Subject: Robot arm for our machine-loading cells

Hello,

We run machining and grinding shops and build our own loading cells. We need a floor-mounted six-axis robot arm, about 300 a year. Our fitters look after the cells, and every repair is on our account.

The arm carries 20 kg, gripper included, with its centre up to 120 mm beyond the tool flange and 100 mm beside its axis. It reaches 1.6 m from the base axis to the wrist centre and turns at least 300° about its base. We need 110°/s from the three arm axes, 250°/s from the three wrist axes, and ±0.1 mm repeatability. It works two shifts.

It loads through hatches 350 mm square, 500 mm deep measured from the tool flange, with the wrist rolled any way. No cable may hang along the forearm. The air is full of coolant mist and grinding dust.

Our plinths have four M12 threads on a 300 mm square, and the base with its sockets must stay within 520 x 420 mm. Our lifting gear allows 250 kg. Grippers fit ISO 9409-1-80-6-M8 and need 6 mm air tube and four signal wires near the wrist. Our cabinet supplies three-phase 220 V, 5 kW.

When power fails, the arm must hold its pose. If the control fails, no axis may run on until it tears its cables, and whatever a crash damages should be cheap to change.

Our fitters must be able to change any motor on site with hand tools and go on with the taught programs.

We aim at 12,000 euros for the arm without cabinet. Processes and suppliers are up to you.

Regards,
Head of automation

# The design

## What 20 kg at 1.6 m asks of each axis

The worst pose is the arm stretched out level. The load's centre is then 1.74 m from the shoulder: 20 × 9.81 × 1.74 = 341 N m. I estimate that the links beyond the shoulder add about 630 N m. Two shifts mean that rated torque, not peak, must carry this.

Rated torque is the lesser of the reducer's rating and motor torque × ratio × efficiency (0.8 cycloidal, 0.7 strain wave).

| Axis | Held load, N m | Motor, N m × ratio | Rated / peak, N m | Speed |
|---|---|---|---|---|
| J1 base | none | 10 × 129 | 980 / 2450 | 148°/s |
| J2 shoulder | about 970 | 10 × 141 | 1078 / 2690 | 130°/s |
| J3 elbow | about 370 | 4.8 × 105 | 400 / 1020 | 165°/s |
| J4 forearm roll | 68 | 2.4 × 60 | 76 / 216 | 300°/s |
| J5 wrist tilt | 68 | 1.27 × 96 | 82 / 178 | 300°/s |
| J6 tool | 20 | 1.27 × 50 | 44 / 127 | 400°/s |

J1 only accelerates. With an estimated 165 kg m² stretched out, its peak torque reaches full speed in about 0.2 s.

## Where the motors go

| Choice | Taken | Alternative | Why it loses |
|---|---|---|---|
| Elbow drive | motor and reducer at the elbow | both at the shoulder, with a parallel link | saves 12.5 kg × 9.81 × 0.72 m = 88 N m of J2's 970, but adds a rod and its pivots to maintain |
| J1 motor | 122 mm beside the axis, through a gear pair | on the axis | its shaft would close the cable passage |
| Wrist motors | across the fork | behind the elbow, with concentric shafts | the shafts would take J4's cable passage; the motors in the fork cost J3 only 3.4 kg × 9.81 × 0.52 m = 17 N m |
| Upper arm | cast aluminium box, 8 mm walls, about 6.4 kg/m | welded steel box of the same outside, 4 mm walls | about 9.6 kg/m |

The shoulder is 172 mm ahead of J1 and the upper arm is 720 mm long. The forearm runs 710 mm, offset by 75. Straight, that gives 172 + 720 + 714 = 1606 mm.

## Getting through the hatch

The two 60 mm wrist motors lie side by side across the fork, 64 mm apart, so 4 mm remains between them. Belts under domed covers drive the tilt axis from the far side and the tool axis from the near side. The fork is 270 mm wide over its domes and sweeps a circle of about 290 mm when it rolls. From tool flange to forearm root is 639 mm.

The tool axis needs a shaft through the tilt axis and a pair of mitre gears. Tilting J5 therefore turns J6 slightly, and the controller must offset this.

## Cables inside, and their twist

The J1 reducer is hollow. A steel sleeve with a 50 mm bore carries the harness and the leads of the two large motors. Each bundle makes a slack turn of 220 mm diameter inside the base cone. That takes up J1's twist without a loop outside the base.

The harness crosses the shoulder and elbow in two wrapped loops on the far side, and runs inside the upper arm between them. Six lines pass through J4's 28 mm sleeve and lie coiled in the forearm tube, so nothing hangs along the forearm. Air and tool signals end on top of the fork.

## Links, materials and processes at 300 a year

Three hundred a year pays for patterns and core boxes, but hardly for die-casting tools of this size. The closed rooms need sand cores anyway. Most faces to be machined carry 3 mm of stock.

| Pieces | Material | Process |
|---|---|---|
| Base, turret | ductile iron | sand cast, milled |
| Upper arm, elbow housing, fork, wrist body | A356, heat treated to T6 | cored sand casting, milled |
| Forearm tube | A356, heat treated to T6 | cast, turned, drilled |
| Covers of motor, elbow and fork | A356 | cast, milled |
| J1 gear pair | 16MnCr5 | turned, hobbed, case-hardened; bores and faces ground |
| Wrist shafts | 42CrMo4 | turned, keyseats milled |
| Tool flange, J4 flange, trunnion, J1 sleeve, stop post | C45 | turned; the sleeve also hardened and ground |
| J4 pulley, seat ring, bearing cup | 6061-T6 | turned |
| Stop dog, blocks, horn, arc | C45 | milled |
| Motor plates, brackets, panels, bearing retainer | S235 | laser cut, some bent |
| Clamp rings | C45 | laser cut |
| Hub covers, rating plate | 5052 | laser cut |
| Cable sleeve and bushes | acetal | turned |
| Pads, gaskets | NBR, foam | cut from sheet |
| Encoder battery board | FR4 | etched, placed |

Iron goes where mass costs J2 nothing. The upper arm is 110 × 65 mm at its waist. Even with the whole J2 peak there, stress is 2690 N m × 55 mm / 3.2 × 10⁶ mm⁴ ≈ 46 MPa, under a third of the 165 MPa at which sand-cast A356-T6 yields; fatigue at the screw holes and hubs is still to be worked out. Steel rings spread the carrier screws' load on the aluminium.

The price aim settles the J1 gears: their flanks stay as hobbed and hardened. The same aim puts one motor type on J1 and J2, another on J5 and J6, and one size of strain wave unit on J5 and J6.

## When the control fails

Every motor has a brake. J2's holds 12 × 141 = 1692 N m, J3's 8 × 105 = 840, J4's 3.2 × 60 = 192, J5's 1.5 × 96 = 144 and J6's 1.5 × 50 = 75 N m, all above the held load.

J1, J2 and J3 meet padded steel stops 2 to 7° beyond their working range. On J1 a dog under the turret hits a 36 mm post in the base. Peak torque gives 2450 / 0.183 = 13.4 kN, 103 mm above the socket: about 300 MPa, close to the yield of C45. A full-speed crash bends the post, which is then changed; its set screw is reached behind the connector plate.

## Assembly and repair

The turret, with the J1 reducer, goes on the base first. The J1 motor follows with its pinion, then the shoulder drive, the upper arm, the complete elbow and the complete wrist. The covers come last. The tube's screws stand between its flanges and need an angled key.

The J1 motor lifts out on four screws with its pinion. J2's draws out sideways with its input gear. The other four sit behind screwed covers. The arm must be held first, because the brake leaves with the motor. A prop on the floor would have to fit every pose and could slip, so each arm comes with a round sling for 1000 kg, and the lifting gear that set the arm up holds it.

For J2 and J3, whichever of the two still runs first brings the forearm level. For J2 it must lie on the side to which the upper arm leans; for J3 either side will do, since J2's brake holds the upper arm. The sling goes round the forearm tube, between its flanges, 0.33 m from the elbow, and is drawn taut before a screw is loosened. For J3 it bears 370 N m / 0.33 m = 1120 N, or 114 kg. For J2 it bears as much with the upper arm upright, and 970 / 1.05 = 920 N with the arm stretched out. The gear's 250 kg is over twice that, which leaves room for error in the estimated link masses. For J4 to J6 the gripper comes off, which takes 20 × 9.81 × 0.318 = 62 N m of the 68 away; a hand holds the rest. Afterwards a pin through two links sets the zero of J1 to J5, and a blade in two notches that of J6. Grease ports stand on both sides of the cycloidal reducers.

## Check against the brief

The model still lacks the stops on J4, J5 and J6, the closed hoses with their hub seals, and the hood on the turret.

| Target | Verdict |
|---|---|
| 20 kg, 120 mm ahead, 100 mm beside | not shown: on estimated link masses J2, J3 and J4 have only about 10% in hand, J3 just 400 / 370 = 1.08; before release the links must be weighed and the J3 motor's heat under its cover worked out |
| 1.6 m to wrist centre | met, 1606 mm |
| 300° about the base | met, 340° |
| 110 and 250°/s | met by ratio, 130 and 300°/s at the slowest; under load to be tested |
| ±0.1 mm | to be tested; J1's 0.2 mm gear backlash gives 0.2 / (95 × 36.75) × 1606 = 0.09 mm at the wrist centre when approached from both sides; the reducers' own backlash adds to this and must be asked of their makers |
| Two shifts | to be tested, once the life of the upper arm, reducers, belts and twisted cables is worked out for the cells' cycle |
| 350 mm hatch, 500 mm deep | met, about 290 mm circle and 639 mm |
| No cable along the forearm | met; two harness loops and the leads of the J1 and J2 motors remain outside |
| Mist and dust | missed; covers and shafts are sealed, to be tested, but the hub grommets leave 5 mm round the harness and the J1 sleeve is open at its top, so dust can enter the upper arm and the base cone. No arm may ship until both harness loops run in closed hoses, which turn in seals at the hubs, and a hood on the turret closes the sleeve's top round the gripped cables. The hub seals must be tested for wear |
| Four M12 on 300 mm | met, 13.5 mm holes on a 300 mm square |
| 520 × 420 mm base | met, 460 × 370 mm without mating plugs |
| 250 kg | met on an estimate of 220 kg, to be weighed |
| ISO 9409-1-80-6-M8 | met, six M8 on 80 mm, recess 50, dowel hole 8 |
| 6 mm air, four wires | met, coupling and 4-pin socket on the fork |
| 220 V, 5 kW | voltage met; power to be tested, since the motors add up to 9 kW and must not all work fully at once; J1 alone gives 2450 N m × 2.58 rad/s = 6.3 kW at peak torque and full speed, so the controller must cap the sum, and the speeds that this leaves must be worked out |
| Holds its pose | met, by six brakes |
| No run-on | missed on J4, J5 and J6, which only the controller limits: before release J5 needs a fixed stop, J4 and J6 trailing ones, since they turn 360° and 600°, all sized for peak torque and full speed; J1 to J3 have stops, to be tested at full speed, but only J1's has a sum for peak torque; J2's and J3's must first be worked out for both |
| Cheap crash repair | not costed; the J1 post and the pads are small pieces, but the links must be checked for cracks |
| Motor change on site | met with hand tools, while the sling and the lifting gear hold the arm: 114 kg at most, of the gear's 250 |
| Taught programs kept | to be tested after re-zeroing; 0.01 mm of play in J2's zero pin moves the wrist centre 0.01 / 135 × 1434 = 0.11 mm, so the pins must be made to fit without play |
| 12,000 euros | not costed, quotes are needed before release; served by hobbed flanks, repeated motors, one size of strain wave unit on J5 and J6, and sand castings |

design.py (build123d, millimetres) builds the pieces and their assembly, and ends with product, the parts list, where each made piece names the folder of its shop programs. Its other words: bodies: what moves as one, the first standing still; joins: how the copies of a body hold; joints: a tree, each at 0 in the pose drawn; couples: gears, screws, belts and cables; cables: drawn only; order: each copy with the way it comes from, and how far; show: about six seconds of the product at work; stands: false if it is held, hung or bolted down; mounted: what a wall, door or bench holds; part_of: the larger machine; yearly: how many are made in a year; spec: the ratings, loads, sizes and flows of such a product; drives: what moves each axis; tools: tool points with their payload. Part 1 of 5:

FILE: design.py
import math
from collections import namedtuple
from functools import cache

from build123d import *


# ---------------------------------------------------------------- Skeleton and pose
# The arm reaches toward -x. Each link is drawn round its own axis, with the upper arm upright and the forearm level.
SHOULDER_X, SHOULDER_Z = -172, 555
UPPER_ARM = 720
ELBOW_OFFSET = 75
FOREARM = 710
FLANGE_FACE = -182  # from the wrist centre
LEAN, DROOP, ROLL, TILT = 6.2, 35.6, 2, 39.8  # upper arm forward, forearm down, its roll, wrist body from square to the forearm

FLOOR = Location()
ARM = Pos(SHOULDER_X, 0, SHOULDER_Z) * Rot(0, -LEAN, 0)
ELBOW = ARM * Pos(0, 0, UPPER_ARM) * Rot(0, -DROOP, 0)
FORK = ELBOW * Pos(-FOREARM, 0, ELBOW_OFFSET) * Rot(-ROLL, 0, 0)
WRIST = FORK * Rot(0, TILT, 0)

# ---------------------------------------------------------------- Kinds of feature
WAYS = {"+X": (1, 0, 0), "-X": (-1, 0, 0), "+Y": (0, 1, 0), "-Y": (0, -1, 0), "+Z": (0, 0, 1), "-Z": (0, 0, -1)}
PITCH = {3: 0.5, 4: 0.7, 5: 0.8, 6: 1, 8: 1.25, 10: 1.5, 12: 1.75}
TAP_DRILL = {3: 2.5, 4: 3.3, 5: 4.2, 6: 5, 8: 6.8, 10: 8.5, 12: 10.2}
CLEAR = {3: 3.4, 4: 4.5, 5: 5.5, 6: 6.6, 8: 9, 10: 11, 12: 13.5}
HEAD = {3: 5.5, 4: 7, 5: 8.5, 6: 10, 8: 13, 10: 16, 12: 18}
HEX_KEY = {3: 2.5, 4: 3, 5: 4, 6: 5, 8: 6, 10: 8, 12: 10}
DRILL_POINT = 140
PLUG, PLUG_PITCH, PLUG_THREAD = 8, 1, 11  # ports for taper plugs DIN 906 M8 x 1, which a grease nipple fits too
DOWELS = {5: 12, 6: 12, 8: 16, 10: 20}  # ISO 2338 m6, diameter and length; half of each stands in either piece
DOWEL_FLOAT = 1  # where a pilot centres a flange, a dowel far from the axis only clocks it, in a radial slot with this room at each end
CENTRE_HOLE = (4, 3.5)  # across and deep
STOCK = 3  # on the faces of castings that are machined
LEAD = 0.6  # lead-in chamfer of seats, spigots and shaft ends
EDGE_BREAK = 0.3  # round the milled faces and open holes of castings; the programs cut it, and it isn't drawn
PLAY = 0.04  # of a spigot in its pilot, on the diameter
TIGHT = 0.02  # of a bearing in its seat, on the diameter
DRAFT = 1.5
GASKET, FOAM = 1, 1.5  # closed-cell foam is squeezed by a third, down to the washers that lie in it
WASHER = {4: (4.3, 9, 0.8), 5: (5.3, 10, GASKET)}  # ISO 7089: bore, outside, thickness
SEALING_RING, ANCHOR_WASHER, EARTH_WASHER = (6.2, 10, 1), (12.2, 18, 2.5), (6.4, 11, 0.7)
# The earth lead's ring terminal
RING_TERMINAL_HOLE = 6.4  # hole in the ring
RING_TERMINAL_B = 12  # ring's outer diameter
RING_TERMINAL_T = 1  # ring thickness
RING_TERMINAL_F = 13  # from the stud's axis to the sleeve
RING_TERMINAL_H = 13.5  # sleeve length
RING_TERMINAL_BARREL = 5.6  # barrel's outer diameter; its bore is BARREL - 2 T
RING_TERMINAL_BARRELL = 6.2  # barrel length
RING_TERMINAL_SLEEVE = 6.7  # sleeve diameter before crimping

# way: where the machined face looks. kind: through, blind, ream, ream through, tap, tap through, or plug (a passage with a plug's thread at its mouth).
# sink: diameter and height of a counterbore above the points.
Holes = namedtuple("Holes", "way points d depth kind sink", defaults=("through", None))
Seat = namedtuple("Seat", "way at d depth cored lead", defaults=(0, LEAD))  # a bore from its mouth; cored: the hole as cast
Slot = namedtuple("Slot", "way at width length depth turn")  # round-ended, with a lead-in; turn: from the x of its face
Land = namedtuple("Land", "way at width length corner stock", defaults=(STOCK,))  # a flat face, milled down through its stock
Round = namedtuple("Round", "outside inside", defaults=((),))  # a turned piece: (radius, z) from its lower end to its upper


def on(way, at=(0, 0, 0)):
    return Plane(at, (0, 1, 0) if way[1] == "X" else (1, 0, 0), WAYS[way])


def put(way, at, turn=0):
    """The place of a piece whose own z points that way."""
    return Location(on(way, at)) * Rot(0, 0, turn)


def polar(r, angle, centre=(0, 0)):
    return centre[0] + r * math.cos(math.radians(angle)), centre[1] + r * math.sin(math.radians(angle))


def space(axis, height, spots):
    """Points at that height along the axis; spots are (y, z), (x, z) or (x, y)."""
    return [{"X": (height, u, v), "Y": (u, height, v), "Z": (u, v, height)}[axis] for u, v in spots]


def circle(pcd, count, start=0, centre=(0, 0)):
    return [polar(pcd / 2, start + 360 * k / count, centre) for k in range(count)]


def grid(us, vs):
    return [(u, v) for u in us for v in vs]


def box(u0, u1, v0, v1, r=0):
    return [(u0, v0, r), (u1, v0, r), (u1, v1, r), (u0, v1, r)]


def square(side, r=0, centre=(0, 0)):
    return box(centre[0] - side / 2, centre[0] + side / 2, centre[1] - side / 2, centre[1] + side / 2, r)


def both_sides(half):
    """An outline that is symmetric about its second axis, from its right half."""
    return [*half, *((-p[0], *p[1:]) for p in half[::-1])]


def swung(points, angle, centre=(0, 0)):
    return [(*polar(math.hypot(p[0], p[1]), angle + math.degrees(math.atan2(p[1], p[0])), centre), *p[2:]) for p in points]


def disc(way, at, d, stock=STOCK):
    return Land(way, at, d, d, d / 2, stock)


def dowel_hole(way, at, d):
    return Holes(way, [at], d, DOWELS[d] / 2 + 0.5, "ream")


def dowel_slot(way, at, d, centre=(0, 0, 0)):
    u, v, _ = on(way, centre).to_local_coords(Vector(at))
    return Slot(way, at, d + PLAY, d + PLAY + 2 * DOWEL_FLOAT, dowel_hole(way, at, d).depth, math.degrees(math.atan2(v, u)))


# ---------------------------------------------------------------- Bought drives, to catalogue sizes
# Servo motor: its flange face is z = 0, the shaft points to +z, sockets and key to +x. body, brake, length: where each section ends.
Servo = namedtuple("Servo", "frame pcd screw spigot pilot flange shaft reach key key_length end_screw body brake cap length")
MOTOR_130 = Servo(130, 145, 8, 110, 6, 12, 22, 55, 8, 32, 6, 100, 143, 92, 178)
MOTOR_100 = Servo(100, 115, 8, 95, 3, 10, 19, 55, 6, 32, 6, 105, 148, 72, 178)
MOTOR_80 = Servo(80, 90, 5, 70, 3, 8, 19, 35, 6, 28, 5, 68, 102, 54, 124)
MOTOR_60 = Servo(60, 70, 5, 50, 3, 7, 14, 30, 5, 20, 5, 88, 126, 42, 150)
KEY_RISE = {4: 1.5, 5: 2, 6: 2.5, 8: 3}  # DIN 6885: how far a key stands out of its shaft
KEYWAY_PLAY = 0.3
POWER_SOCKET = (64, 50, 38, 28)  # on the 130 motor: behind the flange, box width, box height, thread
ENCODER_SOCKET = (164, 54, 14)  # behind the flange, from the axis, thread
POWER_ELBOWS = (42, 62)  # height of the outlet on the plugs of J1 and J2
# Plugs of the covered motors: the socket's place beside the cap and behind the brake, its thread; the plug's diameter, and height, reach and diameter of its outlet
Plug = namedtuple("Plug", "beside behind thread d height reach outlet")
M12_PLUG, M23_PLUG = Plug(8, 6, 12, 15, 13.5, 22, 11), Plug(15, 6, 23, 27, 22, 40, 20)

# Cycloidal reducer: the carrier's face is z = 0, the motor lies toward +z. Case: body from nose, flange from start to seat, spigot to length.
Cycloid = namedtuple("Cycloid", "od body nose start seat length pcd count screw carrier out_pcd out_count out_screw bore dowel")
RV1 = Cycloid(250, 208, 5, 5, 77, 85, 228, 12, 10, 178, 136, 8, 12, 73, 10)
RV2 = Cycloid(244, 208, 6, 25, 47, 67, 226, 12, 10, 182, 108, 8, 12, 27, 10)
RV3 = Cycloid(159, 133, 6, 19, 35, 59, 147, 12, 6, 118, 78, 8, 10, 23, 8)
RV1_SINK, RV1_SEAM = 22, 20  # depth of the counterbores in the J1 case, and height of the seam round it
CORD, GROOVE_DEPTH, GROOVE_WIDTH = 3, 2.4, 4  # O-rings, squeezed by a fifth
CLAMP_RING_T = 3  # steel rings spread the carrier screws' load on the aluminium arm

# Strain wave unit: the input side of its flange is z = 0, the output looks to +z.
Wave = namedtuple("Wave", "od flange pcd count screw body depth collar collar_to out_d out_z out_pcd out_count out_screw shaft reach bore")
HOLLOW_32 = Wave(142, 30, 131, 12, 5, 115, 18, 112, 35, 97, 40, 72, 12, 5, 54, 26, 36)
SOLID_25 = Wave(120, 20, 109, 12, 5, 90, 10, 97, 37, 84, 40, 36, 6, 6, 14, 33, 0)
WAVE_INPUT_PCD, WAVE_INPUT_SCREW, WAVE_DOWEL = 45, 4, 5

Bearing = namedtuple("Bearing", "bore od width")
BALL = 0.28  # of a deep-groove bearing's outside less its bore
B6002, B6004, B16010, B6816 = Bearing(15, 32, 9), Bearing(20, 42, 12), Bearing(50, 80, 10), Bearing(80, 100, 10)
SEAL_60, SEAL_35, SEAL_30 = Bearing(60, 80, 8), Bearing(35, 52, 7), Bearing(30, 47, 7)  # lip seals
Clip = namedtuple("Clip", "shaft groove thickness width band lug hole gap")  # DIN 471
CLIP_15, CLIP_20, CLIP_50 = Clip(15, 14.3, 1, 1.1, 2.2, 3.6, 1.7, 3.3), Clip(20, 19, 1.2, 1.3, 2.6, 4, 2, 3.6), Clip(50, 47, 2, 2.15, 5.1, 6.9, 2.5, 6.3)

# HTD 5M belts and pulleys
BELT_PITCH, BELT_BACK, BELT_LAND = 5, 1.17, 0.57
BELT_TOOTH = [(0.58, 1.94), (1.07, 1.6), (1.44, 0.97), (1.6, 0)]
GROOVE_W, GROOVE_D = 3.3, 2.2
PULLEY_RIM, PULLEY_HUB = 1.5, 8
Belt = namedtuple("Belt", "teeth width driven driver")
BELT_4, BELT_5, BELT_6 = Belt(80, 15, 48, 40), Belt(116, 9, 30, 25), Belt(93, 9, 30, 30)


def carrier_spots(c, centre=(0, 0)):
    """A carrier's screws stand half a pitch off its dowel, which lies on +x."""
    return circle(c.out_pcd, c.out_count, 180 / c.out_count, centre)


def wave_dowel(w):
    return polar(w.out_pcd / 2, 180 / w.out_count)


def pitch_radius(teeth):
    return teeth * BELT_PITCH / (2 * math.pi)


def centres(belt):
    """The distance between a belt's two shafts."""
    free = (belt.teeth - (belt.driven + belt.driver) / 2) * BELT_PITCH
    return (free + math.sqrt(free ** 2 - 8 * (pitch_radius(belt.driven) - pitch_radius(belt.driver)) ** 2)) / 4


# ---------------------------------------------------------------- Base
PLATE, PLATE_CORNER, PLATE_UNDER, PLATE_TOP = 370, 26, 6, 25
BOLT_SQUARE, FOOT, BOLT_PAD, BOLT_PAD_TOP = 300, 86, 62, 30
J1_FACE = 220  # the reducer's carrier stands here
DECK_UNDER, DECK_TOP, LIP_TOP = 202, 223, 231
CONE = [(0, 10), (178, 10), (178, 23), (164, 29, 14), (138, 172, 200), (134, LIP_TOP, 2), (126, LIP_TOP), (125, DECK_TOP + STOCK), (0, DECK_TOP + STOCK)]
CONE_ROOM = [(0, -30), (146, -30), (150, PLATE_UNDER), (150, 35, 30), (126, 170, 60), (122, DECK_UNDER - STOCK, 12), (26, DECK_UNDER - STOCK), (26, 250), (0, 250)]
BOX_REAR, BOX_HALF, BOX_TOP, BOX_WALL = 240, 86, 174, 11
BOX_WINDOW = box(-66, 66, 28, 150, 10)
BULKHEAD, BULKHEAD_T, BASE_PORTS, PORT = 150, 7, [(12, 97), (-36, 97)], 40  # between the box and the cone, with two grommets
# The harness to the elbow: each cable's place in the bundle and its diameter; the grommets that grip it hold the cables further apart
BUNDLE = [(-7, 5.5, 6), (-1, 8.5, 6), (5.5, 6, 7), (-9, 0, 5), (-2, 2, 5), (3.5, -1, 6), (9, 1, 5), (-3.5, -5.5, 10), (4, -8.5, 5), (8, -4.5, 5)]
BUNDLE_D, SPREAD = 24, 1.3
HARNESS_HOLES = [(SPREAD * u, SPREAD * v, d) for u, v, d in BUNDLE]
# Power, encoder and brake leads of J1, then of J2: their holes in a grommet, and their places beside the harness in the J1 sleeve
LEAD_HOLES = [(side * u, v, d) for side in (1, -1) for u, v, d in ((6.5, 5, 11), (14, -2, 6), (4, -6.5, 6))]
LEAD_SPOTS = [(side * x, y) for side in (1, -1) for x, y in ((6, -10), (14.5, -12), (3.2, -18.5))]
BOX_LUG = box(184, 222, 50, 78, 4)
BOX_LUG_TOP = 214
J1_ZERO_R, J1_ZERO_LUG, J1_ZERO_AT, J1_ZERO_PIN = 205, -72, 90, 8  # at that angle of J1 a pin drops through the turret's long lug into the far lug of the box
# The J1 stop post bears the drive's peak. A crash at full speed bends it, which takes up the energy, and it is then changed.
# The base is of ductile iron, so that the post bends before its socket breaks.
POST_X, POST_D, POST_SEAT, POST_TOP = 183, 36, 181, 294
POST_SUNK, POST_SCREW_Z = 50, 138  # it stands in a block that a rib ties to both walls of the box
POST_FOOT, POST_BLOCK_HALF, POST_RIB_HALF = POST_SEAT - POST_SUNK, 29, 10
POST_BLOCK_FACE = POST_X + POST_BLOCK_HALF
POST_BOSS = [(0, 165), (27, 165), (28, 170), (26, POST_SEAT, 2), (0, POST_SEAT)]
BUFFER, BUFFER_SEAT = (21.5, 30, 20), 22  # the bush on its top: bore, outside, length, and the spigot that it is stretched over
BUFFER_Z = POST_TOP - BUFFER[2] - 1
J1_SUMP, J1_SUMP_DEPTH, J1_DRAIN_Y, J1_DRAIN_Z, J1_DRAIN_MOUTH, J1_DRAIN = 90, 3, 39, 211, 136, 10  # old grease leaves under the reducer, inside its face ring
BOARD, BOARD_T, BOARD_Z, BOARD_HOLES, STANDOFF = (36, 104), 1.6, 52, (26, 94), 10  # it lies across the bulkhead
BOARD_PLUG, HOLDER_HOLES = (0, -30), [(-6, -6.25), (6, 40.25)]
BOARD_SPOTS = grid((-BOARD_HOLES[0] / 2, BOARD_HOLES[0] / 2), (-BOARD_HOLES[1] / 2, BOARD_HOLES[1] / 2))
RATING_PLATE, RATING_PLATE_AT, RIVET = (80, 64, 0.6), (186, 92), (3, 6)
RATING_AT = Pos(RATING_PLATE_AT[0], -BOX_HALF, PLATE_UNDER) * Rot(90 - DRAFT, 0, 0) * Pos(0, RATING_PLATE_AT[1] - PLATE_UNDER, 0)
RIVET_SPOTS = grid((4 - RATING_PLATE[0] / 2, RATING_PLATE[0] / 2 - 4), (4 - RATING_PLATE[1] / 2, RATING_PLATE[1] / 2 - 4))
SLEEVE_PCD = 82
SOCKET_PLATE_SPOTS = grid((-74, 74), (24, 89, 154))
BOLTS = grid((-BOLT_SQUARE / 2, BOLT_SQUARE / 2), (-BOLT_SQUARE / 2, BOLT_SQUARE / 2))
BASE = {
    "feet": Land("-Z", (0, 0, 0), PLATE + 20, PLATE + 20, 10),
    "under the deck": disc("-Z", (0, 0, DECK_UNDER), 164),
    "bolt holes": Holes("-Z", space("Z", 0, BOLTS), CLEAR[12], BOLT_PAD_TOP + 2),
    "locating holes": Holes("-Z", [(115, 165, 0), (-115, -165, 0)], 10, 14, "ream"),  # for two pins in the floor plate
    "carrier screws": Holes("-Z", space("Z", DECK_UNDER, carrier_spots(RV1)), CLEAR[12], DECK_TOP + STOCK - DECK_UNDER),
    "sleeve ring seat": Seat("-Z", (0, 0, DECK_UNDER), SEAL_60.bore + 2 * GROOVE_WIDTH, GROOVE_DEPTH, 52, 0),
    "sleeve screws": Holes("-Z", space("Z", DECK_UNDER, circle(SLEEVE_PCD, 4, 45)), 5, 10, "tap"),
    **{f"bolt pad {k + 1}": Land("+Z", (*spot, BOLT_PAD_TOP), BOLT_PAD + 6, BOLT_PAD + 6, 10) for k, spot in enumerate(BOLTS)},
    "well": disc("+Z", (0, 0, DECK_TOP), RV1.od + 7, LIP_TOP + 1 - DECK_TOP),
    "carrier pilot": Seat("+Z", (0, 0, DECK_TOP), RV1.carrier + PLAY, DECK_TOP - J1_FACE, 52),
    "sump": Seat("+Z", (0, 0, J1_FACE), J1_SUMP, J1_SUMP_DEPTH, 52, 0),
    "sleeve bore": Seat("+Z", (0, 0, J1_FACE - J1_SUMP_DEPTH), SEAL_60.bore + PLAY, J1_FACE - J1_SUMP_DEPTH + 1 - DECK_UNDER, 52),
    "carrier dowel": dowel_slot("+Z", (RV1.out_pcd / 2, 0, J1_FACE), RV1.dowel),
    "sump drain": Holes("+Z", [(0, J1_DRAIN_Y, J1_FACE - J1_SUMP_DEPTH)], 8, J1_FACE - J1_SUMP_DEPTH - J1_DRAIN_Z, "blind"),
    "J1 grease outlet": Holes("+Y", [(0, J1_DRAIN_MOUTH, J1_DRAIN_Z)], J1_DRAIN, J1_DRAIN_MOUTH - J1_DRAIN_Y + 3, "plug"),
    "post seat": Seat("+Z", (POST_X, 0, POST_SEAT), POST_D + PLAY, POST_SUNK),
    "zero pin hole": Holes("+Z", [(*polar(J1_ZERO_R, J1_ZERO_LUG + J1_ZERO_AT), BOX_LUG_TOP)], J1_ZERO_PIN, 12, "ream"),
    "rivet holes": Holes("-Y", [tuple((RATING_AT * Pos(*spot)).position) for spot in RIVET_SPOTS], RIVET[0], RIVET[1] + 1, "blind"),
    "rear face": Land("+X", (BOX_REAR, 0, 90), 2 * BOX_HALF + 20, 200, 10, 8),
    **{f"cable port {k + 1}": Seat("+X", (BULKHEAD + BULKHEAD_T, *spot), PORT, BULKHEAD_T + 1, 0, 0) for k, spot in enumerate(BASE_PORTS)},
    "plate screws": Holes("+X", space("X", BOX_REAR, SOCKET_PLATE_SPOTS), 5, 10, "tap"),
    "post screw": Holes("+X", [(POST_BLOCK_FACE, 0, POST_SCREW_Z)], 8, POST_BLOCK_HALF - POST_D / 2 + 1, "tap through"),
    "earth screw": Holes("+X", [(POST_BLOCK_FACE, -18, POST_SCREW_Z)], 6, 10, "tap"),
    "standoffs": Holes("+X", [(BULKHEAD + BULKHEAD_T, v, BOARD_Z + u) for u, v in BOARD_SPOTS], 3, BULKHEAD_T, "tap through"),
}
SOCKET_PLATE = box(-81, 81, 16, 162, 6)
SOCKET_PLATE_T = 5
SOCKET_PLATE_OUT = BOX_REAR + GASKET + SOCKET_PLATE_T
# Heavy-duty panel housings to EN 175301-801: place on the plate, and along them the foot, body, cut-out and screws; then their contacts, as (bore, spots)
Socket = namedtuple("Socket", "at foot body cut screws contacts")
SOCKET_24B = Socket((-38, 89), 140, 118, 112, 130, [(6.5, grid((-10, 0, 10), (-37, -22, -7))), (4, grid((-10, 0, 10), (4, 11, 19, 26))), (3, grid((-9, 0, 9), (32, 36, 40, 44)))])
SOCKET_10B = Socket((30, 105), 93, 72, 65, 83, [(3, grid((-10, -6, -2, 2, 6, 10), range(-18, 19, 6)))])
SOCKETS = [SOCKET_24B, SOCKET_10B]  # power and signals
SOCKET_WIDTH, SOCKET_LEVERS, SOCKET_CUT, SOCKET_SCREWS = 43, 57, 35, 32  # across both
SOCKET_FOOT, SOCKET_HEIGHT, SOCKET_BEHIND = 4, 29, 18


def socket_spots(s, centre=(0, 0)):
    return grid((centre[0] - SOCKET_SCREWS / 2, centre[0] + SOCKET_SCREWS / 2), (centre[1] - s.screws / 2, centre[1] + s.screws / 2))


AIR_INLET = (30, 40)
SOCKET_TAPS = Holes("+Z", space("Z", SOCKET_PLATE_T, [spot for s in SOCKETS for spot in socket_spots(s, s.at)]), 4, SOCKET_PLATE_T, "tap through")
STOP_POST = Round([(POST_D / 2 - 1, POST_FOOT), (POST_D / 2, POST_FOOT + 1), (POST_D / 2, BUFFER_Z - 1), (POST_D / 2 - 1, BUFFER_Z), (BUFFER_SEAT / 2, BUFFER_Z),
                   (BUFFER_SEAT / 2, POST_TOP - 1), (BUFFER_SEAT / 2 - 1, POST_TOP)])
SLEEVE_FLANGE, SLEEVE_LENGTH = 6, 180
J1_SLEEVE = Round([(47, -SLEEVE_FLANGE), (48, 1 - SLEEVE_FLANGE), (48, 0), (30, 0), (30, SLEEVE_LENGTH - 3), (29, SLEEVE_LENGTH)],
                  [(27, -SLEEVE_FLANGE), (25, 2 - SLEEVE_FLANGE), (25, SLEEVE_LENGTH - 2), (27, SLEEVE_LENGTH)])
J1_SLEEVE_HOLES = Holes("-Z", space("Z", -SLEEVE_FLANGE, circle(SLEEVE_PCD, 4, 45)), CLEAR[5], SLEEVE_FLANGE)
SLEEVE_BUSH = Round([(25.04 - LEAD, -14), (25.04, LEAD - 14), (25.04, 0), (28.5, 0), (28.5, 2.5), (28, 3)],
                    [(23.5, -14), (22.5, -12), (22.5, -1), (23.2, 1.5), (25.5, 3)])  # keeps the cables off the sleeve's two steel rims

# ---------------------------------------------------------------- Turret
TURRET_UNDER = J1_FACE + RV1.seat
TURRET_DECK, SEAL_BOSS_TOP, GEAR_ROOF = 374, 380, 352
DRUM = [(0, TURRET_UNDER - STOCK), (154, TURRET_UNDER - STOCK), (153, 314, 6), (133, 315, 5), (131, TURRET_DECK, 6), (50, TURRET_DECK, 3), (48, SEAL_BOSS_TOP, 2), (0, SEAL_BOSS_TOP)]
DRUM_ROOM = [(0, 270), (100, 270), (100, GEAR_ROOF - STOCK, 5), (46, GEAR_ROOF - STOCK), (46, 364), (34, 365), (34, 400), (0, 400)]
RIM_LUGS = [(-110, 177, 14, 4), (110, 177, 14, 4), (70, 177, 14, 4), (J1_ZERO_LUG, 216, 12, 4), (180, 170, 44, 12)]  # angle, reach, half width, corner
RIM_LUG_TOP = 321
LUG_SPOTS = [polar(reach - half, angle) for angle, reach, half, _ in RIM_LUGS[:3]]  # the casting is clamped by these holes; two are then tapped
# Three M12 eyebolts, in those two lugs and the deck, stand round the centre of mass when the arm is folded to J2 -45 and J3 +72
DECK_EYEBOLT = polar(110, 30)
MODULE, PINION_TEETH, WHEEL_TEETH, BACKLASH = 2, 27, 95, 0.1
PINION_ANGLE = -65
PINION = polar(MODULE * (PINION_TEETH + WHEEL_TEETH) / 2, PINION_ANGLE)
PAD, PAD_UNDER, PAD_TOP = 136, 372, 416
PINION_BOSS = [(0, TURRET_UNDER - STOCK), (66, TURRET_UNDER - STOCK), (65, 313, 6), (47, 314, 5), (46, 380), (0, 380)]
PINION_ROOM = [(0, 325.5), (34, 325.5, 1), (34, 440), (0, 440)]
GREASE_Z, GREASE_Y = 350, -161
SHOULDER = (SHOULDER_X, SHOULDER_Z)
J2_MOTOR_FACE, CHEEK_FACE = -50, 32
J2_FACE = CHEEK_FACE + RV2.seat
CHEEK = [(0, J2_MOTOR_FACE - STOCK), (88, J2_MOTOR_FACE - STOCK), (91, -37, 5), (103, -33, 7), (108, -19, 5), (123, -13, 9), (123, CHEEK_FACE + STOCK), (0, CHEEK_FACE + STOCK)]
CHEEK_ROOM = [(0, -80), (21, -80), (21, -12), (38, -12, 3), (44, -26, 4), (86, -26, 8), (99, 0, 10), (99, 60), (0, 60)]
CHEEK_WEB = [(-124, 366), (-240, 462), SHOULDER, (-72, 520), (-72, 366)]
GUSSET = [(-88, 362), (-128, 362, 6), (-249, 457, 70), (-285, 535, 4), (-274, 540, 4), (-240, 466, 58), (-124, 375, 10), (-88, 375)]
GUSSET_EDGE = [(28, 350), (-80, 350), (-80, 425, 30), (-48, 470, 60), (-24, 545), (28, 545)]
REAR_RIB = [(-62, 366), (-62, 470, 20), (-16, 530), (26, 530), (26, 366)]
REAR_RIB_X = (-82, -68)
ZERO_LUG, ZERO_LUG_FACE, J2_ZERO_R = [(-193, 668), (-185, 716, 11), (-159, 716, 11), (-151, 668)], -12, 135  # with the arm upright, a pin passes from this lug into its horn
BRACKET, BRACKET_FACE = [(-75, 425), (32, 425, 8), (32, 520, 10), (2, 548, 10), (-75, 548)], 16
# The J2 stops: a steel horn, sunk in a lug of the upper arm, meets a padded block at these angles, forward and back. Each block is sunk in a lug of the cheek
J2_STOPS, HORN, HORN_SUNK, HORN_PITCH, HORN_HEADS = (152, -83), (50, 20, 50), 10, 30, 8
STOP_PAD, PAD_T = (29, 28), 10
BLOCK, BLOCK_CORNER, BLOCK_SUNK, BLOCK_PITCH, BLOCK_R = (46, 32, 37), 3.5, 5, 24, 136
BLOCK_WALL, BLOCK_LUG_FACE, KEYED_PLAY = 6, -8, 0.1
BLOCK_FLOOR = CHEEK_FACE - BLOCK_SUNK
# Each block's middle, and the way that it runs from its pad
BLOCKS = [(swung([(BLOCK_R, math.copysign(HORN[0] / 2 + PAD_T + BLOCK[0] / 2, a))], 90 + a, SHOULDER)[0], 90 + a + math.copysign(90, a)) for a in J2_STOPS]


def block_outline(by, corner, size=BLOCK):
    return box(-size[0] / 2 - by, size[0] / 2 + by, -size[1] / 2 - by, size[1] / 2 + by, corner)


BLOCK_POCKETS = [swung(block_outline(KEYED_PLAY / 2, BLOCK_CORNER - 0.3), turn, at) for at, turn in BLOCKS]
# The J1 stop dog is a T: its root is sunk in the turret's rim, and its nose meets the post's buffer
DOG_ROOT, DOG_HALF, DOG_TIP, DOG_NOSE_HALF, DOG_UNDER, DOG_SUNK = (-160, -128), 36, -198, 10, 275, 6
DOG_T, DOG_NOSE_T = TURRET_UNDER + DOG_SUNK - DOG_UNDER, TURRET_UNDER - DOG_UNDER - 0.5
DOG_TENON = box(*DOG_ROOT, -DOG_HALF, DOG_HALF, 10.5)
DOG = [*DOG_TENON, (DOG_ROOT[0], DOG_NOSE_HALF, 12), (DOG_TIP, DOG_NOSE_HALF, 3), (DOG_TIP, -DOG_NOSE_HALF, 3), (DOG_ROOT[0], -DOG_NOSE_HALF, 12)]
DOG_SPOTS = grid((sum(DOG_ROOT) / 2,), (-22, 22))
# Z brackets that hold the cables on the turret, each round the axis of its grommet: half width, ends of foot and leg, place of the web, screws
Zed = namedtuple("Zed", "half top bottom web spots")
ZED_T, ZED_OUT = 3, 40
HARNESS_Z, HARNESS_ZED = 407, Zed(28, 79, -27, 30, [(10, 69), (10, 46)])
LEADS_AT, LEAD_ZED = (0, -17), Zed(25, 96, -25, 54, [(0, 70), (0, 88)])
SEAL_1, SEAL_PINION, SEAL_2 = 366, 390, -22  # where each lip seal stands
TURRET = {
    "underside": Land("-Z", (0, -20, TURRET_UNDER), 370, 400, 10),
    "case pilot": Seat("-Z", (0, 0, TURRET_UNDER), RV1.body + PLAY, RV1.length - RV1.seat + 1, 200),
    "bearing face": disc("-Z", (0, 0, GEAR_ROOF), 124),
    "bearing seat": Seat("-Z", (0, 0, GEAR_ROOF), B6816.od, B6816.width, 92),  # H7: the bearing comes on the centre gear, and its outer ring, whose load stands still, slides in
    "sleeve seal seat": Seat("-Z", (0, 0, SEAL_1 - 2), SEAL_60.od, SEAL_60.width + 2, 68, 0),
    "case screws": Holes("-Z", space("Z", TURRET_UNDER, circle(RV1.pcd, RV1.count)), 10, 22, "tap"),
    "dog pocket": Land("-Z", (sum(DOG_ROOT) / 2, 0, TURRET_UNDER + DOG_SUNK), DOG_ROOT[1] - DOG_ROOT[0] + KEYED_PLAY, 2 * DOG_HALF + KEYED_PLAY, 10, DOG_SUNK),
    "dog screws": Holes("-Z", space("Z", TURRET_UNDER + DOG_SUNK, DOG_SPOTS), 12, RIM_LUG_TOP - TURRET_UNDER - DOG_SUNK, "tap through"),
    "lug holes": Holes("-Z", space("Z", TURRET_UNDER, LUG_SPOTS), CLEAR[8], RIM_LUG_TOP - TURRET_UNDER),
    "J1 zero pin hole": Holes("-Z", [(*polar(J1_ZERO_R, J1_ZERO_LUG), TURRET_UNDER)], J1_ZERO_PIN, RIM_LUG_TOP - TURRET_UNDER, "ream through"),
    "lug eyebolts": Holes("+Z", space("Z", RIM_LUG_TOP, LUG_SPOTS[:2]), 12, RIM_LUG_TOP - TURRET_UNDER, "tap through"),
    "deck eyebolt": Holes("+Z", [(*DECK_EYEBOLT, TURRET_DECK - 2)], 12, 22, "tap", (31, 2)),
    "motor pad": Land("+Z", (*PINION, PAD_TOP), PAD + 8, PAD + 8, 10),
    "J1 motor pilot": Seat("+Z", (*PINION, PAD_TOP), MOTOR_130.spigot + PLAY, MOTOR_130.pilot + 1, 68),
    "pinion seal seat": Seat("+Z", (*PINION, PAD_TOP - MOTOR_130.pilot - 1), SEAL_60.od, PAD_TOP - MOTOR_130.pilot - 1 - SEAL_PINION, 68),
    "J1 motor screws": Holes("+Z", space("Z", PAD_TOP, circle(MOTOR_130.pcd, 4, 45, PINION)), 8, 20, "tap"),
    "lead bracket screws": Holes("+Z", [(LEADS_AT[0] + v, LEADS_AT[1] + u, TURRET_DECK) for u, v in LEAD_ZED.spots], 6, 12, "tap"),
    "cheek": Land("+Y", (-130, CHEEK_FACE, 535), 350, 300, 10),
    "front lug": Land("+Y", (-184, CHEEK_FACE, 402), 90, 70, 10),
    "J2 case pilot": Seat("+Y", (SHOULDER_X, CHEEK_FACE, SHOULDER_Z), RV2.body + PLAY, RV2.length - RV2.seat + 1, 198),
    "J2 case screws": Holes("+Y", space("Y", CHEEK_FACE, circle(RV2.pcd, RV2.count, 0, SHOULDER)), 10, 21, "tap"),
    "block screws": Holes("+Y", space("Y", BLOCK_FLOOR, [spot for at, turn in BLOCKS for spot in circle(BLOCK_PITCH, 2, turn, at)]), 12, 21, "tap"),
    "harness bracket screws": Holes("+Y", [(u, CHEEK_FACE, HARNESS_Z + v) for u, v in HARNESS_ZED.spots], 6, CHEEK_FACE - BRACKET_FACE, "tap through"),
    "motor face": disc("-Y", (SHOULDER_X, J2_MOTOR_FACE, SHOULDER_Z), 184),
    "J2 motor pilot": Seat("-Y", (SHOULDER_X, J2_MOTOR_FACE, SHOULDER_Z), MOTOR_130.spigot + PLAY, MOTOR_130.pilot + 1, 42),
    "J2 seal seat": Seat("-Y", (SHOULDER_X, J2_MOTOR_FACE + MOTOR_130.pilot + 1, SHOULDER_Z), SEAL_35.od, SEAL_2 - J2_MOTOR_FACE - MOTOR_130.pilot - 1, 42),
    "J2 motor screws": Holes("-Y", space("Y", J2_MOTOR_FACE, circle(MOTOR_130.pcd, 4, 45, SHOULDER)), 8, 15, "tap"),
    "J2 grease inlet": Holes("-Y", [(SHOULDER_X, J2_MOTOR_FACE, SHOULDER_Z + 76)], PLUG, 25, "plug"),
    "J1 grease inlet": Holes("-Y", [(PINION[0], GREASE_Y, GREASE_Z)], PLUG, 19, "plug"),
    "J2 zero pin hole": Holes("-Y", [(SHOULDER_X, ZERO_LUG_FACE, SHOULDER_Z + J2_ZERO_R)], 10, 20, "ream through"),
}
DOG_HOLES = Holes("+Z", space("Z", DOG_T, DOG_SPOTS), CLEAR[12], DOG_T)
BLOCK_HOLES = Holes("+Z", space("Z", BLOCK[2], circle(BLOCK_PITCH, 2)), CLEAR[12], BLOCK[2])

WHEEL_Z, WHEEL_FACE, WHEEL_PCD = 328, 14, 100
WHEEL_TIP, PINION_TIP = MODULE * (WHEEL_TEETH + 2) / 2, MODULE * (PINION_TEETH + 2) / 2
J1_WHEEL = Round([(WHEEL_TIP, 0), (WHEEL_TIP, WHEEL_FACE), (43, WHEEL_FACE), (43, GEAR_ROOF - WHEEL_Z)],
                 [(40.02 + LEAD, 0), (40.02, LEAD), (40.02, GEAR_ROOF - WHEEL_Z)])
J1_WHEEL_HOLES = Holes("+Z", space("Z", WHEEL_FACE, circle(WHEEL_PCD, 6)), CLEAR[6], WHEEL_FACE)
PINION_Z, PINION_FACE, PINION_LENGTH, PINION_SINK = 327, 16, 81, 11
PINION_FLOOR = PAD_TOP - MOTOR_130.reach - PINION_Z
J1_PINION = Round([(PINION_TIP, 0), (PINION_TIP, PINION_FACE), (21, PINION_FACE), (21, 42), (28.5, 42), (30, 46), (30, PINION_LENGTH - 1), (29, PINION_LENGTH)],
                  [(6, 0), (6, PINION_SINK), (3.3, PINION_SINK), (3.3, PINION_FLOOR), (11.01, PINION_FLOOR), (11.01, PINION_LENGTH - LEAD), (11.01 + LEAD, PINION_LENGTH)])
PINION_KEYWAY = PINION_LENGTH - 36
PINION_RELIEF_D, PINION_RELIEF = 29, 4  # a groove ends the blind keyway, where the broach runs out and drops its chips

# ---------------------------------------------------------------- Upper arm
ARM_INNER, ARM_PARTING, ARM_WALL = 105, 120, 8
ARM_ROWS = [(0, 88, 148), (70, 83, 164), (140, 71, 170), (210, 62, 170), (290, 56, 170), (370, 55, 170), (460, 55, 170), (550, 58, 169), (635, 63, 164), (UPPER_ARM, 66, 150)]  # z, half width, back
ARM_CORNERS = (13, 18)
J3_SIDE = 68  # the elbow's face for the J3 reducer
J3_FACE = J3_SIDE + RV3.seat
PILOT = 3
LOWER_BACK, UPPER_BACK, LOWER_FLOOR, UPPER_FLOOR = 172, 166, 100, 120  # the far side
LOWER_HUB = [(0, J2_FACE - PILOT - STOCK), (99, J2_FACE - PILOT - STOCK), (101, ARM_PARTING), (97, 142, 50), (79, LOWER_BACK + STOCK), (0, LOWER_BACK + STOCK)]
UPPER_HUB = [(0, J3_FACE - PILOT - STOCK), (76, J3_FACE - PILOT - STOCK), (77, ARM_PARTING), (74, 142, 40), (63, UPPER_BACK + STOCK), (0, UPPER_BACK + STOCK)]
LOWER_ROOM = [(0, LOWER_FLOOR + STOCK), (88, LOWER_FLOOR + STOCK, 7), (87, 138, 20), (66, 162, 4), (66, 200), (0, 200)]
UPPER_ROOM = [(0, UPPER_FLOOR + STOCK), (65, UPPER_FLOOR + STOCK, 6), (64, 140, 12), (50, 156, 4), (50, 200), (0, 200)]
ARM_PLUGS = [(223, 44), (489, 36)]  # z and diameter of the core holes
PLUG_LIP = 4
ARM_LUG, ARM_LUG_FACE, ARM_LUG_BLEND = box(-37, 37, 60, J2_ZERO_R + 17, 8), 78, 12
# The arm's sideways bending passes through that lug into the hub. The wall behind it is thicker, and tapers out under the large plug
LUG_WALL, LUG_WALL_FROM, LUG_WALL_TAPER = 14, 60, (170, 197)
LUG_BACKING = [(ARM_INNER, LUG_WALL_FROM), (ARM_INNER + LUG_WALL, LUG_WALL_FROM), (ARM_INNER + LUG_WALL, LUG_WALL_TAPER[0], 30), (ARM_INNER + ARM_WALL, LUG_WALL_TAPER[1]), (ARM_INNER, LUG_WALL_TAPER[1])]
HORN_FLOOR = ARM_LUG_FACE + HORN_SUNK  # the horn is screwed on with two flush screws, since the casting must lie flat for milling
HORN_POCKET = swung(block_outline(KEYED_PLAY / 2, BLOCK_CORNER - 0.3, HORN), 0, (0, J2_ZERO_R))
HORN_HOLES = {"screw holes": Holes("+Z", space("Z", HORN[2] - HORN_HEADS, circle(HORN_PITCH, 2)), CLEAR[8], HORN[2] - HORN_HEADS, sink=(14, HORN_HEADS)),
              "zero pin hole": Holes("+Z", [(0, 0, HORN[2])], 10, 16, "ream")}
LOWER_COVER, UPPER_COVER, HUB_COVER_T = (158, 146), (126, 113), 3  # diameter and screw circle
ARC_R, ARC_T, ARC_HALF, ARC_MIDDLE, ARC_SINK = (112, 143), 30, 23, -85, 11
ARC_BOSS_INSIDE = 122
ARC_SPOTS = [polar(sum(ARC_R) / 2, side * 6.5) for side in (-1, 1)]
ARM_TOP = (0, UPPER_ARM)
UPPER_RING_SEAT = UPPER_FLOOR - CLAMP_RING_T
CLAMP_RINGS = {"J2": (RV2, 128), "J3": (RV3, 96)}  # outside diameter
J3_STOPS = (74, -195)  # a lug on the elbow meets the arc's pads at these angles, down and up
STOP_LUG_ENDS = (ARC_MIDDLE + ARC_HALF - J3_STOPS[1], 360 + ARC_MIDDLE - ARC_HALF - J3_STOPS[0])
STOP_LUG_MIDDLE = sum(STOP_LUG_ENDS) / 2
J3_ZERO_R, ZERO_PIN = 97, 6  # with the forearm square to the arm, a pin passes from an ear of the arm into that lug
ZERO_EAR = swung(box(60, J3_ZERO_R + 9, -9, 9, 8.5), STOP_LUG_MIDDLE, ARM_TOP)
ZERO_EAR_BACK = ARM_PARTING + 4
# Old grease leaves J2 and J3 through a sump inside each carrier's face ring and a passage in the hub's floor: sump, its depth, and the passage's y and mouth
J2_DRAIN, J3_DRAIN = (44, 14, 88, 100), (38, 10.5, 109, 77)
CLIP_Z, CLIP_SEAT, CLIP_X, CLIP_BAND = ARM_PLUGS[0][0], 158, 24, (20, 2.5)  # a clip grips the harness behind the large plug; width and thickness of its band
UPPER_ARM_CUTS = {
    "shoulder face": disc("-Y", (0, J2_FACE - PILOT, 0), 204),
    "shoulder pilot": Seat("-Y", (0, J2_FACE - PILOT, 0), RV2.carrier + PLAY, PILOT),
    "elbow face": Land("-Y", (0, J3_FACE - PILOT, UPPER_ARM - 35), 204, 250, 10),
    "elbow pilot": Seat("-Y", (0, J3_FACE - PILOT, UPPER_ARM), RV3.carrier + PLAY, PILOT),
    "J2 sump": Seat("-Y", (0, J2_FACE, 0), *J2_DRAIN[:2], 0, 0),
    "J3 sump": Seat("-Y", (0, J3_FACE, UPPER_ARM), *J3_DRAIN[:2], 0, 0),
    "J2 grease outlet": Holes("-Z", [(0, J2_DRAIN[2], -J2_DRAIN[3])], PLUG, J2_DRAIN[3] - J2_DRAIN[0] / 2 + 1, "plug"),
    "J3 grease outlet": Holes("+Z", [(0, J3_DRAIN[2], UPPER_ARM + J3_DRAIN[3])], PLUG, J3_DRAIN[3] - J3_DRAIN[0] / 2 + 1, "plug"),
    "J2 dowel": dowel_slot("-Y", (RV2.out_pcd / 2, J2_FACE, 0), RV2.dowel),
    "J3 dowel": dowel_slot("-Y", (RV3.out_pcd / 2, J3_FACE, UPPER_ARM), RV3.dowel, (0, 0, UPPER_ARM)),
    **{f"plug hole {k + 1}": Seat("-Y", (0, ARM_INNER, z), d, ARM_WALL + 1, d - 6, 0) for k, (z, d) in enumerate(ARM_PLUGS)},
    "stop screws": Holes("-Y", space("Y", J3_FACE - PILOT, swung(ARC_SPOTS, ARC_MIDDLE, ARM_TOP)), 10, ARC_BOSS_INSIDE - J3_FACE + PILOT, "tap through"),
    "dress pack screws": Holes("-Y", space("Y", ARM_INNER, grid((-29, 29), (561,))), 5, ARM_WALL, "tap through"),
    "horn screws": Holes("-Y", space("Y", HORN_FLOOR, circle(HORN_PITCH, 2, 0, (0, J2_ZERO_R))), 8, 21, "tap"),
    "J3 zero pin hole": Holes("-Y", space("Y", J3_FACE - PILOT, [polar(J3_ZERO_R, STOP_LUG_MIDDLE, ARM_TOP)]), ZERO_PIN, ZERO_EAR_BACK - J3_FACE + PILOT, "ream through"),
    "lower rim": disc("+Y", (0, LOWER_BACK, 0), 180),
    "upper rim": disc("+Y", (0, UPPER_BACK, UPPER_ARM), 140),
    "lower floor": disc("+Y", (0, LOWER_FLOOR, 0), 129),
    "upper floor": disc("+Y", (0, UPPER_RING_SEAT, UPPER_ARM), 97, STOCK + CLAMP_RING_T),
    "J2 carrier screws": Holes("+Y", space("Y", LOWER_FLOOR, carrier_spots(RV2)), CLEAR[12], LOWER_FLOOR - J2_FACE),
    "J3 carrier screws": Holes("+Y", space("Y", UPPER_RING_SEAT, carrier_spots(RV3, ARM_TOP)), CLEAR[10], UPPER_RING_SEAT - J3_FACE),
    "accessory screws": Holes("+Y", [(0, ARM_ROWS[4][2], z) for z, _ in ARM_PLUGS], 8, ARM_ROWS[4][2] - CLIP_SEAT, "tap through"),  # the lower one holds the clip
    "lower cover screws": Holes("+Y", space("Y", LOWER_BACK, circle(LOWER_COVER[1], 4, 45)), 4, 8, "tap"),
    "upper cover screws": Holes("+Y", space("Y", UPPER_BACK, circle(UPPER_COVER[1], 4, 45, ARM_TOP)), 4, 8, "tap"),
}
ARC_HOLES = Holes("+Z", space("Z", ARC_T - ARC_SINK, ARC_SPOTS), CLEAR[10], ARC_T - ARC_SINK, "through", (18, ARC_SINK))

# ---------------------------------------------------------------- Elbow
ELBOW_HALF, ELBOW_FRONT, ELBOW_REAR, ELBOW_TOP, ELBOW_WALL = 66, -162, -8, 218, 7
ELBOW_SIDE = [(ELBOW_FRONT, 6), (-52, -72), (ELBOW_REAR + STOCK + 1, 0), (ELBOW_REAR + STOCK + 1, ELBOW_TOP), (ELBOW_FRONT, ELBOW_TOP)]
ELBOW_SHOULDER = (23, 21)  # the chamfer along the top: across, down
ELBOW_INSIDE = [(-154, 11, 6), (-70, -49, 6), (-14, 0), (-14, 209, 4), (-154, 209, 4)]
ELBOW_SECTION = both_sides([(59, -70), (59, 192, 4), (40, 209.5, 4)])
J3_DRUM = [(0, -ELBOW_HALF), (88, -ELBOW_HALF, 5), (90, 0), (88, 62, 4), (83, J3_SIDE + STOCK), (0, J3_SIDE + STOCK)]
J3_MOTOR_FACE, SEAL_3 = -15, 4
J3_BULKHEAD = [(0, J3_MOTOR_FACE - STOCK), (86, J3_MOTOR_FACE - STOCK, 3), (84, 70), (0, 70)]
J3_GREASE_ROOM = [(0, -30), (19, -30), (19, 10), (63, 10, 6), (63, 95), (0, 95)]
J4_AXIS = (0, ELBOW_OFFSET)
NOSE_FACE = -200
NOSE = [(0, NOSE_FACE - STOCK), (72, NOSE_FACE - STOCK), (73, -166, 40), (62, -128), (0, -128)]
NOSE_ROOM = [(0, -230), (54, -230), (54, -140), (0, -140)]
J4_MOTOR = (0, ELBOW_OFFSET + centres(BELT_4))
FRONT_BOSS = [(0, -184), (11, -184, 2), (12, -176, 2), (20, -175, 4), (23, -158), (0, -158)]
BOSS_ROOM = -163
RIDGES, RIDGE_Y, RIDGE_R, RIDGE_TOP = (-103, -45), 39, 12, 228
SIDE_PAD, SIDE_PAD_R, SIDE_PAD_FACE = [(-107, 134), (-81, 134)], 12, -71
LEDGE_FACE, LEDGE = -126, box(39, 62, 126, 192)  # carries the J4 motor's plate
J4_PLATE_SPOTS = grid((-45.5, 45.5), (-22, 14))
J4_PLATE_T, JACK_Y, JACK_SEAT = 6, (-24, 24), 214  # two screws, sunk in the roof, draw that plate up to tension the belt
GAUGE_PORT, GAUGE_PORT_D = (-141, 113), 20  # in the far wall, facing the belt's span: for a hook that holds the loop open, and for a tension gauge
J4_ZERO, J4_ZERO_PIN = polar(HOLLOW_32.pcd / 2, 15), 5  # at J4 zero a pin passes through both forearm flanges and the reducer's flange into the nose
REAR_SPOTS = grid((-59, 59), (127, 187))
SPARE_PORT = (ELBOW_FRONT + 1, 24, 197)
REAR_WINDOW = both_sides([(52.5, 121, 6), (52.5, 194, 4), (38, 209, 4)])
ELBOW_PARTING = -2
SEAM = -92  # between the housing and the faceted cover
SHROUD = [(-109, 88), (-114, 62), (-105, 33), (-75, 1), (-68, -42), (-19, -82), (39, -78), (80, -42), (92, 24), (63, 79), (9, 108), (-32, 98), (-80, 103)]
COVER_WAIST = (-188, [(-106, 86), (-111, 62), (-102, 35), (-71, 3), (-63, -38), (-17, -75), (37, -74), (77, -40), (89, 24), (61, 77), (8, 105), (-31, 92), (-79, 100)])
COVER_END = (-235, [(-82, 80), (-76, 63), (-58, 46), (-49, 10), (-33, -15), (-6, -30), (26, -35), (50, -16), (60, 24), (50, 64), (6, 86), (-33, 71), (-68, 86)])
COVER_SPOTS, COVER_FOOT, SCALLOP, SCALLOP_WAYS = [(-17, -71), (80, 20), (-33, 87)], 12, 8, (-106, 6, 95)
COVER_WALL, FACET_R = 5, 6
STOP_LUG_R, STOP_LUG_TOP = (90, 140, 158), 94  # a cup whose lid carries the harness port; its flanks lie flat on the arc's pads


def stop_lug_flank(r):
    half = math.radians(STOP_LUG_ENDS[1] - STOP_LUG_MIDDLE)
    return r * math.tan(half) - PAD_T / math.cos(half)


STOP_LUG = swung([(r, v, corner) for v, r, corner in both_sides([(stop_lug_flank(STOP_LUG_R[0]), STOP_LUG_R[0], 4), (stop_lug_flank(STOP_LUG_R[1]), STOP_LUG_R[1], 6), (24, STOP_LUG_R[2], 12)])], STOP_LUG_MIDDLE)

HARNESS_PORT = polar(128, 152)
ELBOW_CUTS = {
    "J3 face": disc("+Y", (0, J3_SIDE, 0), 176),
    "J3 case pilot": Seat("+Y", (0, J3_SIDE, 0), RV3.body + PLAY, RV3.length - RV3.seat + 1, 126),
    "J3 case screws": Holes("+Y", space("Y", J3_SIDE, circle(RV3.pcd, RV3.count)), 6, 16, "tap"),
    "harness port": Seat("+Y", space("Y", STOP_LUG_TOP, [HARNESS_PORT])[0], PORT, ELBOW_WALL + 1, 0, 0),
    "gauge port": Seat("+Y", space("Y", ELBOW_HALF, [GAUGE_PORT])[0], GAUGE_PORT_D, ELBOW_WALL + 1, 0, 0),
    "J3 zero pin hole": Holes("+Y", space("Y", STOP_LUG_TOP, [polar(J3_ZERO_R, STOP_LUG_MIDDLE)]), ZERO_PIN, 10, "ream"),
    "seam": Land("-Y", (-10, SEAM, 14), 230, 220, 10),
    "motor face": Land("-Y", (0, J3_MOTOR_FACE, 0), MOTOR_100.frame + 4, MOTOR_100.frame + 4, 11),
    "motor pilot": Seat("-Y", (0, J3_MOTOR_FACE, 0), MOTOR_100.spigot + PLAY, MOTOR_100.pilot + 1, 38),
    "seal seat": Seat("-Y", (0, J3_MOTOR_FACE + MOTOR_100.pilot + 1, 0), SEAL_30.od, SEAL_3 - J3_MOTOR_FACE - MOTOR_100.pilot - 1, 38),
    "motor screws": Holes("-Y", space("Y", J3_MOTOR_FACE, circle(MOTOR_100.pcd, 4, 45)), 8, 17, "tap"),
    "cover screws": Holes("-Y", space("Y", SEAM, COVER_SPOTS), 5, 14, "tap"),
    "side pad screws": Holes("-Y", space("Y", SIDE_PAD_FACE, SIDE_PAD), 6, 7, "tap"),
    "nose": disc("-X", (NOSE_FACE, *J4_AXIS), 150),
    "J4 pilot": Seat("-X", (NOSE_FACE, *J4_AXIS), HOLLOW_32.body + PLAY, HOLLOW_32.depth + 1, 108),
    "J4 screws": Holes("-X", space("X", NOSE_FACE, circle(HOLLOW_32.pcd, HOLLOW_32.count, 0, J4_AXIS)), 5, 12, "tap"),
    "J4 zero pin hole": Holes("-X", [(NOSE_FACE, J4_ZERO[0], ELBOW_OFFSET - J4_ZERO[1])], J4_ZERO_PIN, 8, "ream"),
    "sight plug": Holes("-X", [(FRONT_BOSS[0][1], *J4_MOTOR)], PLUG, BOSS_ROOM - FRONT_BOSS[0][1] + 1, "plug"),
    "spare port": Holes("-X", [SPARE_PORT], 12, ELBOW_WALL, "tap through", (22, 2)),
    "rear face": Land("+X", (ELBOW_REAR, 0, 174), 170, 120, 10, 6),
    "ledges": Land("+X", (LEDGE_FACE, 0, 160), 103, 74, 10),
    "plate screws": Holes("+X", space("X", LEDGE_FACE, [(y, J4_MOTOR[1] + z) for y, z in J4_PLATE_SPOTS]), 4, 12, "tap"),
    "rear cover screws": Holes("+X", space("X", ELBOW_REAR, REAR_SPOTS), 5, 9, "tap"),
    "J3 grease inlet": Holes("+X", [(88, 22, 0)], PLUG, 27, "plug", (10, 3)),
    "jack screws": Holes("+Z", space("Z", JACK_SEAT, grid((LEDGE_FACE + J4_PLATE_T / 2,), JACK_Y)), CLEAR[3], 5, "through", (6.5, ELBOW_TOP - JACK_SEAT)),
    "accessory screws": Holes("+Z", space("Z", RIDGE_TOP, grid(RIDGES, (-RIDGE_Y, RIDGE_Y))), 8, 10, "tap"),
}
MOTOR_COVER_CUTS = {
    "rim": Land("+Y", (-10, SEAM, 14), 230, 220, 10),
    "screw holes": Holes("-Y", space("Y", SEAM - COVER_FOOT, COVER_SPOTS), CLEAR[5], COVER_FOOT, "through", (10, 2)),
}
REAR_COVER, REAR_COVER_RIM, REAR_COVER_TOP = both_sides([(ELBOW_HALF, 114.5, 6), (ELBOW_HALF, 196, 6), (43, 217, 6)]), 7, 25
REAR_GASKET_ROOM = both_sides([(51, 121, 6), (51, 195, 4), (38, 209, 4)])
REAR_DOME = both_sides([(53, 117, 8), (53, 197, 8), (39, 213, 8)])
REAR_COVER_CUTS = {
    "rim": Land("-Z", (0, 166, 0), 170, 120, 10),
    "screw holes": Holes("+Z", space("Z", REAR_COVER_RIM - 1, REAR_SPOTS), CLEAR[5], REAR_COVER_RIM - 1, "through", (10, 2)),
}
J4_PLATE, SLOT = both_sides([(51, -39, 9), (51, 24, 6), (36, 40, 6)]), 9
JACK_TAPS = Holes("+Y", [(y, J4_PLATE[2][1], J4_PLATE_T / 2) for y in JACK_Y], 3, 10, "tap")
J4_BELT_X = -142
J4_INPUT_END = NOSE_FACE + HOLLOW_32.reach
# The belt runs between this pulley's flange, toward the reducer, and the motor pulley's only flange, toward the motor
J4_PULLEY_TIP, J4_PULLEY_LENGTH, J4_PULLEY_FACE = pitch_radius(BELT_4.driven) - BELT_LAND, 41, 18
J4_TEETH_FROM = J4_PULLEY_LENGTH - J4_PULLEY_FACE
J4_PULLEY = Round([(31, -4), (31, J4_TEETH_FROM - 2), (41, J4_TEETH_FROM - 2), (41, J4_TEETH_FROM), (J4_PULLEY_TIP, J4_TEETH_FROM), (J4_PULLEY_TIP, J4_PULLEY_LENGTH)],
                  [(27.02 + LEAD, -4), (27.02, LEAD - 4), (27.02, 0), (18, 0), (18, 8), (28, 8), (28, J4_PULLEY_LENGTH)])
J4_PULLEY_HOLES = Holes("+Z", space("Z", 8, circle(WAVE_INPUT_PCD, 6)), CLEAR[4], 8)

# ---------------------------------------------------------------- Forearm; x runs from the wrist centre back to the elbow
J4_FACE = FOREARM + NOSE_FACE - HOLLOW_32.out_z
J4_FLANGE_T, TUBE_BORE, TUBE_PCD, TUBE_FLANGE = 13, 84, 122, 11
TUBE_DOWEL, ROOT_DOWEL = 6, polar(TUBE_PCD / 2, 202.5)
J4_FLANGE = Round([(70, -2), (71, -1), (71, J4_FLANGE_T - 0.5), (70.5, J4_FLANGE_T), (43.98, J4_FLANGE_T), (43.98, J4_FLANGE_T + 3 - LEAD), (43.98 - LEAD, J4_FLANGE_T + 3)],
                  [(48.52 + LEAD, -2), (48.52, LEAD - 2), (48.52, 0), (16.5, 0), (16.5, J4_FLANGE_T + 3 - LEAD), (16.5 + LEAD, J4_FLANGE_T + 3)])
J4_FLANGE_HOLES = {
    "output screws": Holes("+Z", space("Z", 10, circle(HOLLOW_32.out_pcd, HOLLOW_32.out_count)), CLEAR[5], 10, "through", (10, 6)),
    "tube screws": Holes("+Z", space("Z", J4_FLANGE_T, circle(TUBE_PCD, 8)), 8, J4_FLANGE_T + 2, "tap through"),
    "output dowel": dowel_slot("-Z", (*wave_dowel(HOLLOW_32), 0), WAVE_DOWEL),
    "tube dowel": dowel_hole("+Z", (*ROOT_DOWEL, J4_FLANGE_T), TUBE_DOWEL),
    "zero pin hole": Holes("+Z", [(*J4_ZERO, J4_FLANGE_T)], J4_ZERO_PIN, J4_FLANGE_T + 2, "ream through"),
}
SLEEVE_BARB = 16.9  # snaps in behind the flange
J4_SLEEVE = Round([(16, -112), (16.3, -111), (16.3, -4), (SLEEVE_BARB, -1), (SLEEVE_BARB, -0.2), (16.45, -0.2), (16.45, J4_FLANGE_T + 3), (20, J4_FLANGE_T + 3), (20, J4_FLANGE_T + 6)],
                  [(15, -112), (14, -111), (14, J4_FLANGE_T + 4), (16, J4_FLANGE_T + 6)])
NECK_FACE, NECK_PCD, NECK_PILOT, NECK_FLANGE = 300, 113, 92, 10
NECK_DOWEL = polar(NECK_PCD / 2, 30)
TUBE_ROOT = J4_FACE - J4_FLANGE_T
TUBE_LENGTH, TUBE_R = TUBE_ROOT - NECK_FACE, 49
TUBE = Round([(70.5, 0), (71, 0.5), (71, TUBE_FLANGE - 1), (70, TUBE_FLANGE), (TUBE_R + 2, TUBE_FLANGE), (TUBE_R, TUBE_FLANGE + 2), (TUBE_R, TUBE_LENGTH - NECK_FLANGE - 2),
              (TUBE_R + 2, TUBE_LENGTH - NECK_FLANGE), (62, TUBE_LENGTH - NECK_FLANGE), (63, TUBE_LENGTH - NECK_FLANGE + 1), (63, TUBE_LENGTH),
              (NECK_PILOT / 2 - 0.02, TUBE_LENGTH), (NECK_PILOT / 2 - 0.02, TUBE_LENGTH + 4 - LEAD), (NECK_PILOT / 2 - 0.02 - LEAD, TUBE_LENGTH + 4)],
             [(44 + LEAD, 0), (44, LEAD), (44, 4), (TUBE_BORE / 2 - 2, 4), (TUBE_BORE / 2 - 2, TUBE_LENGTH + 4)])
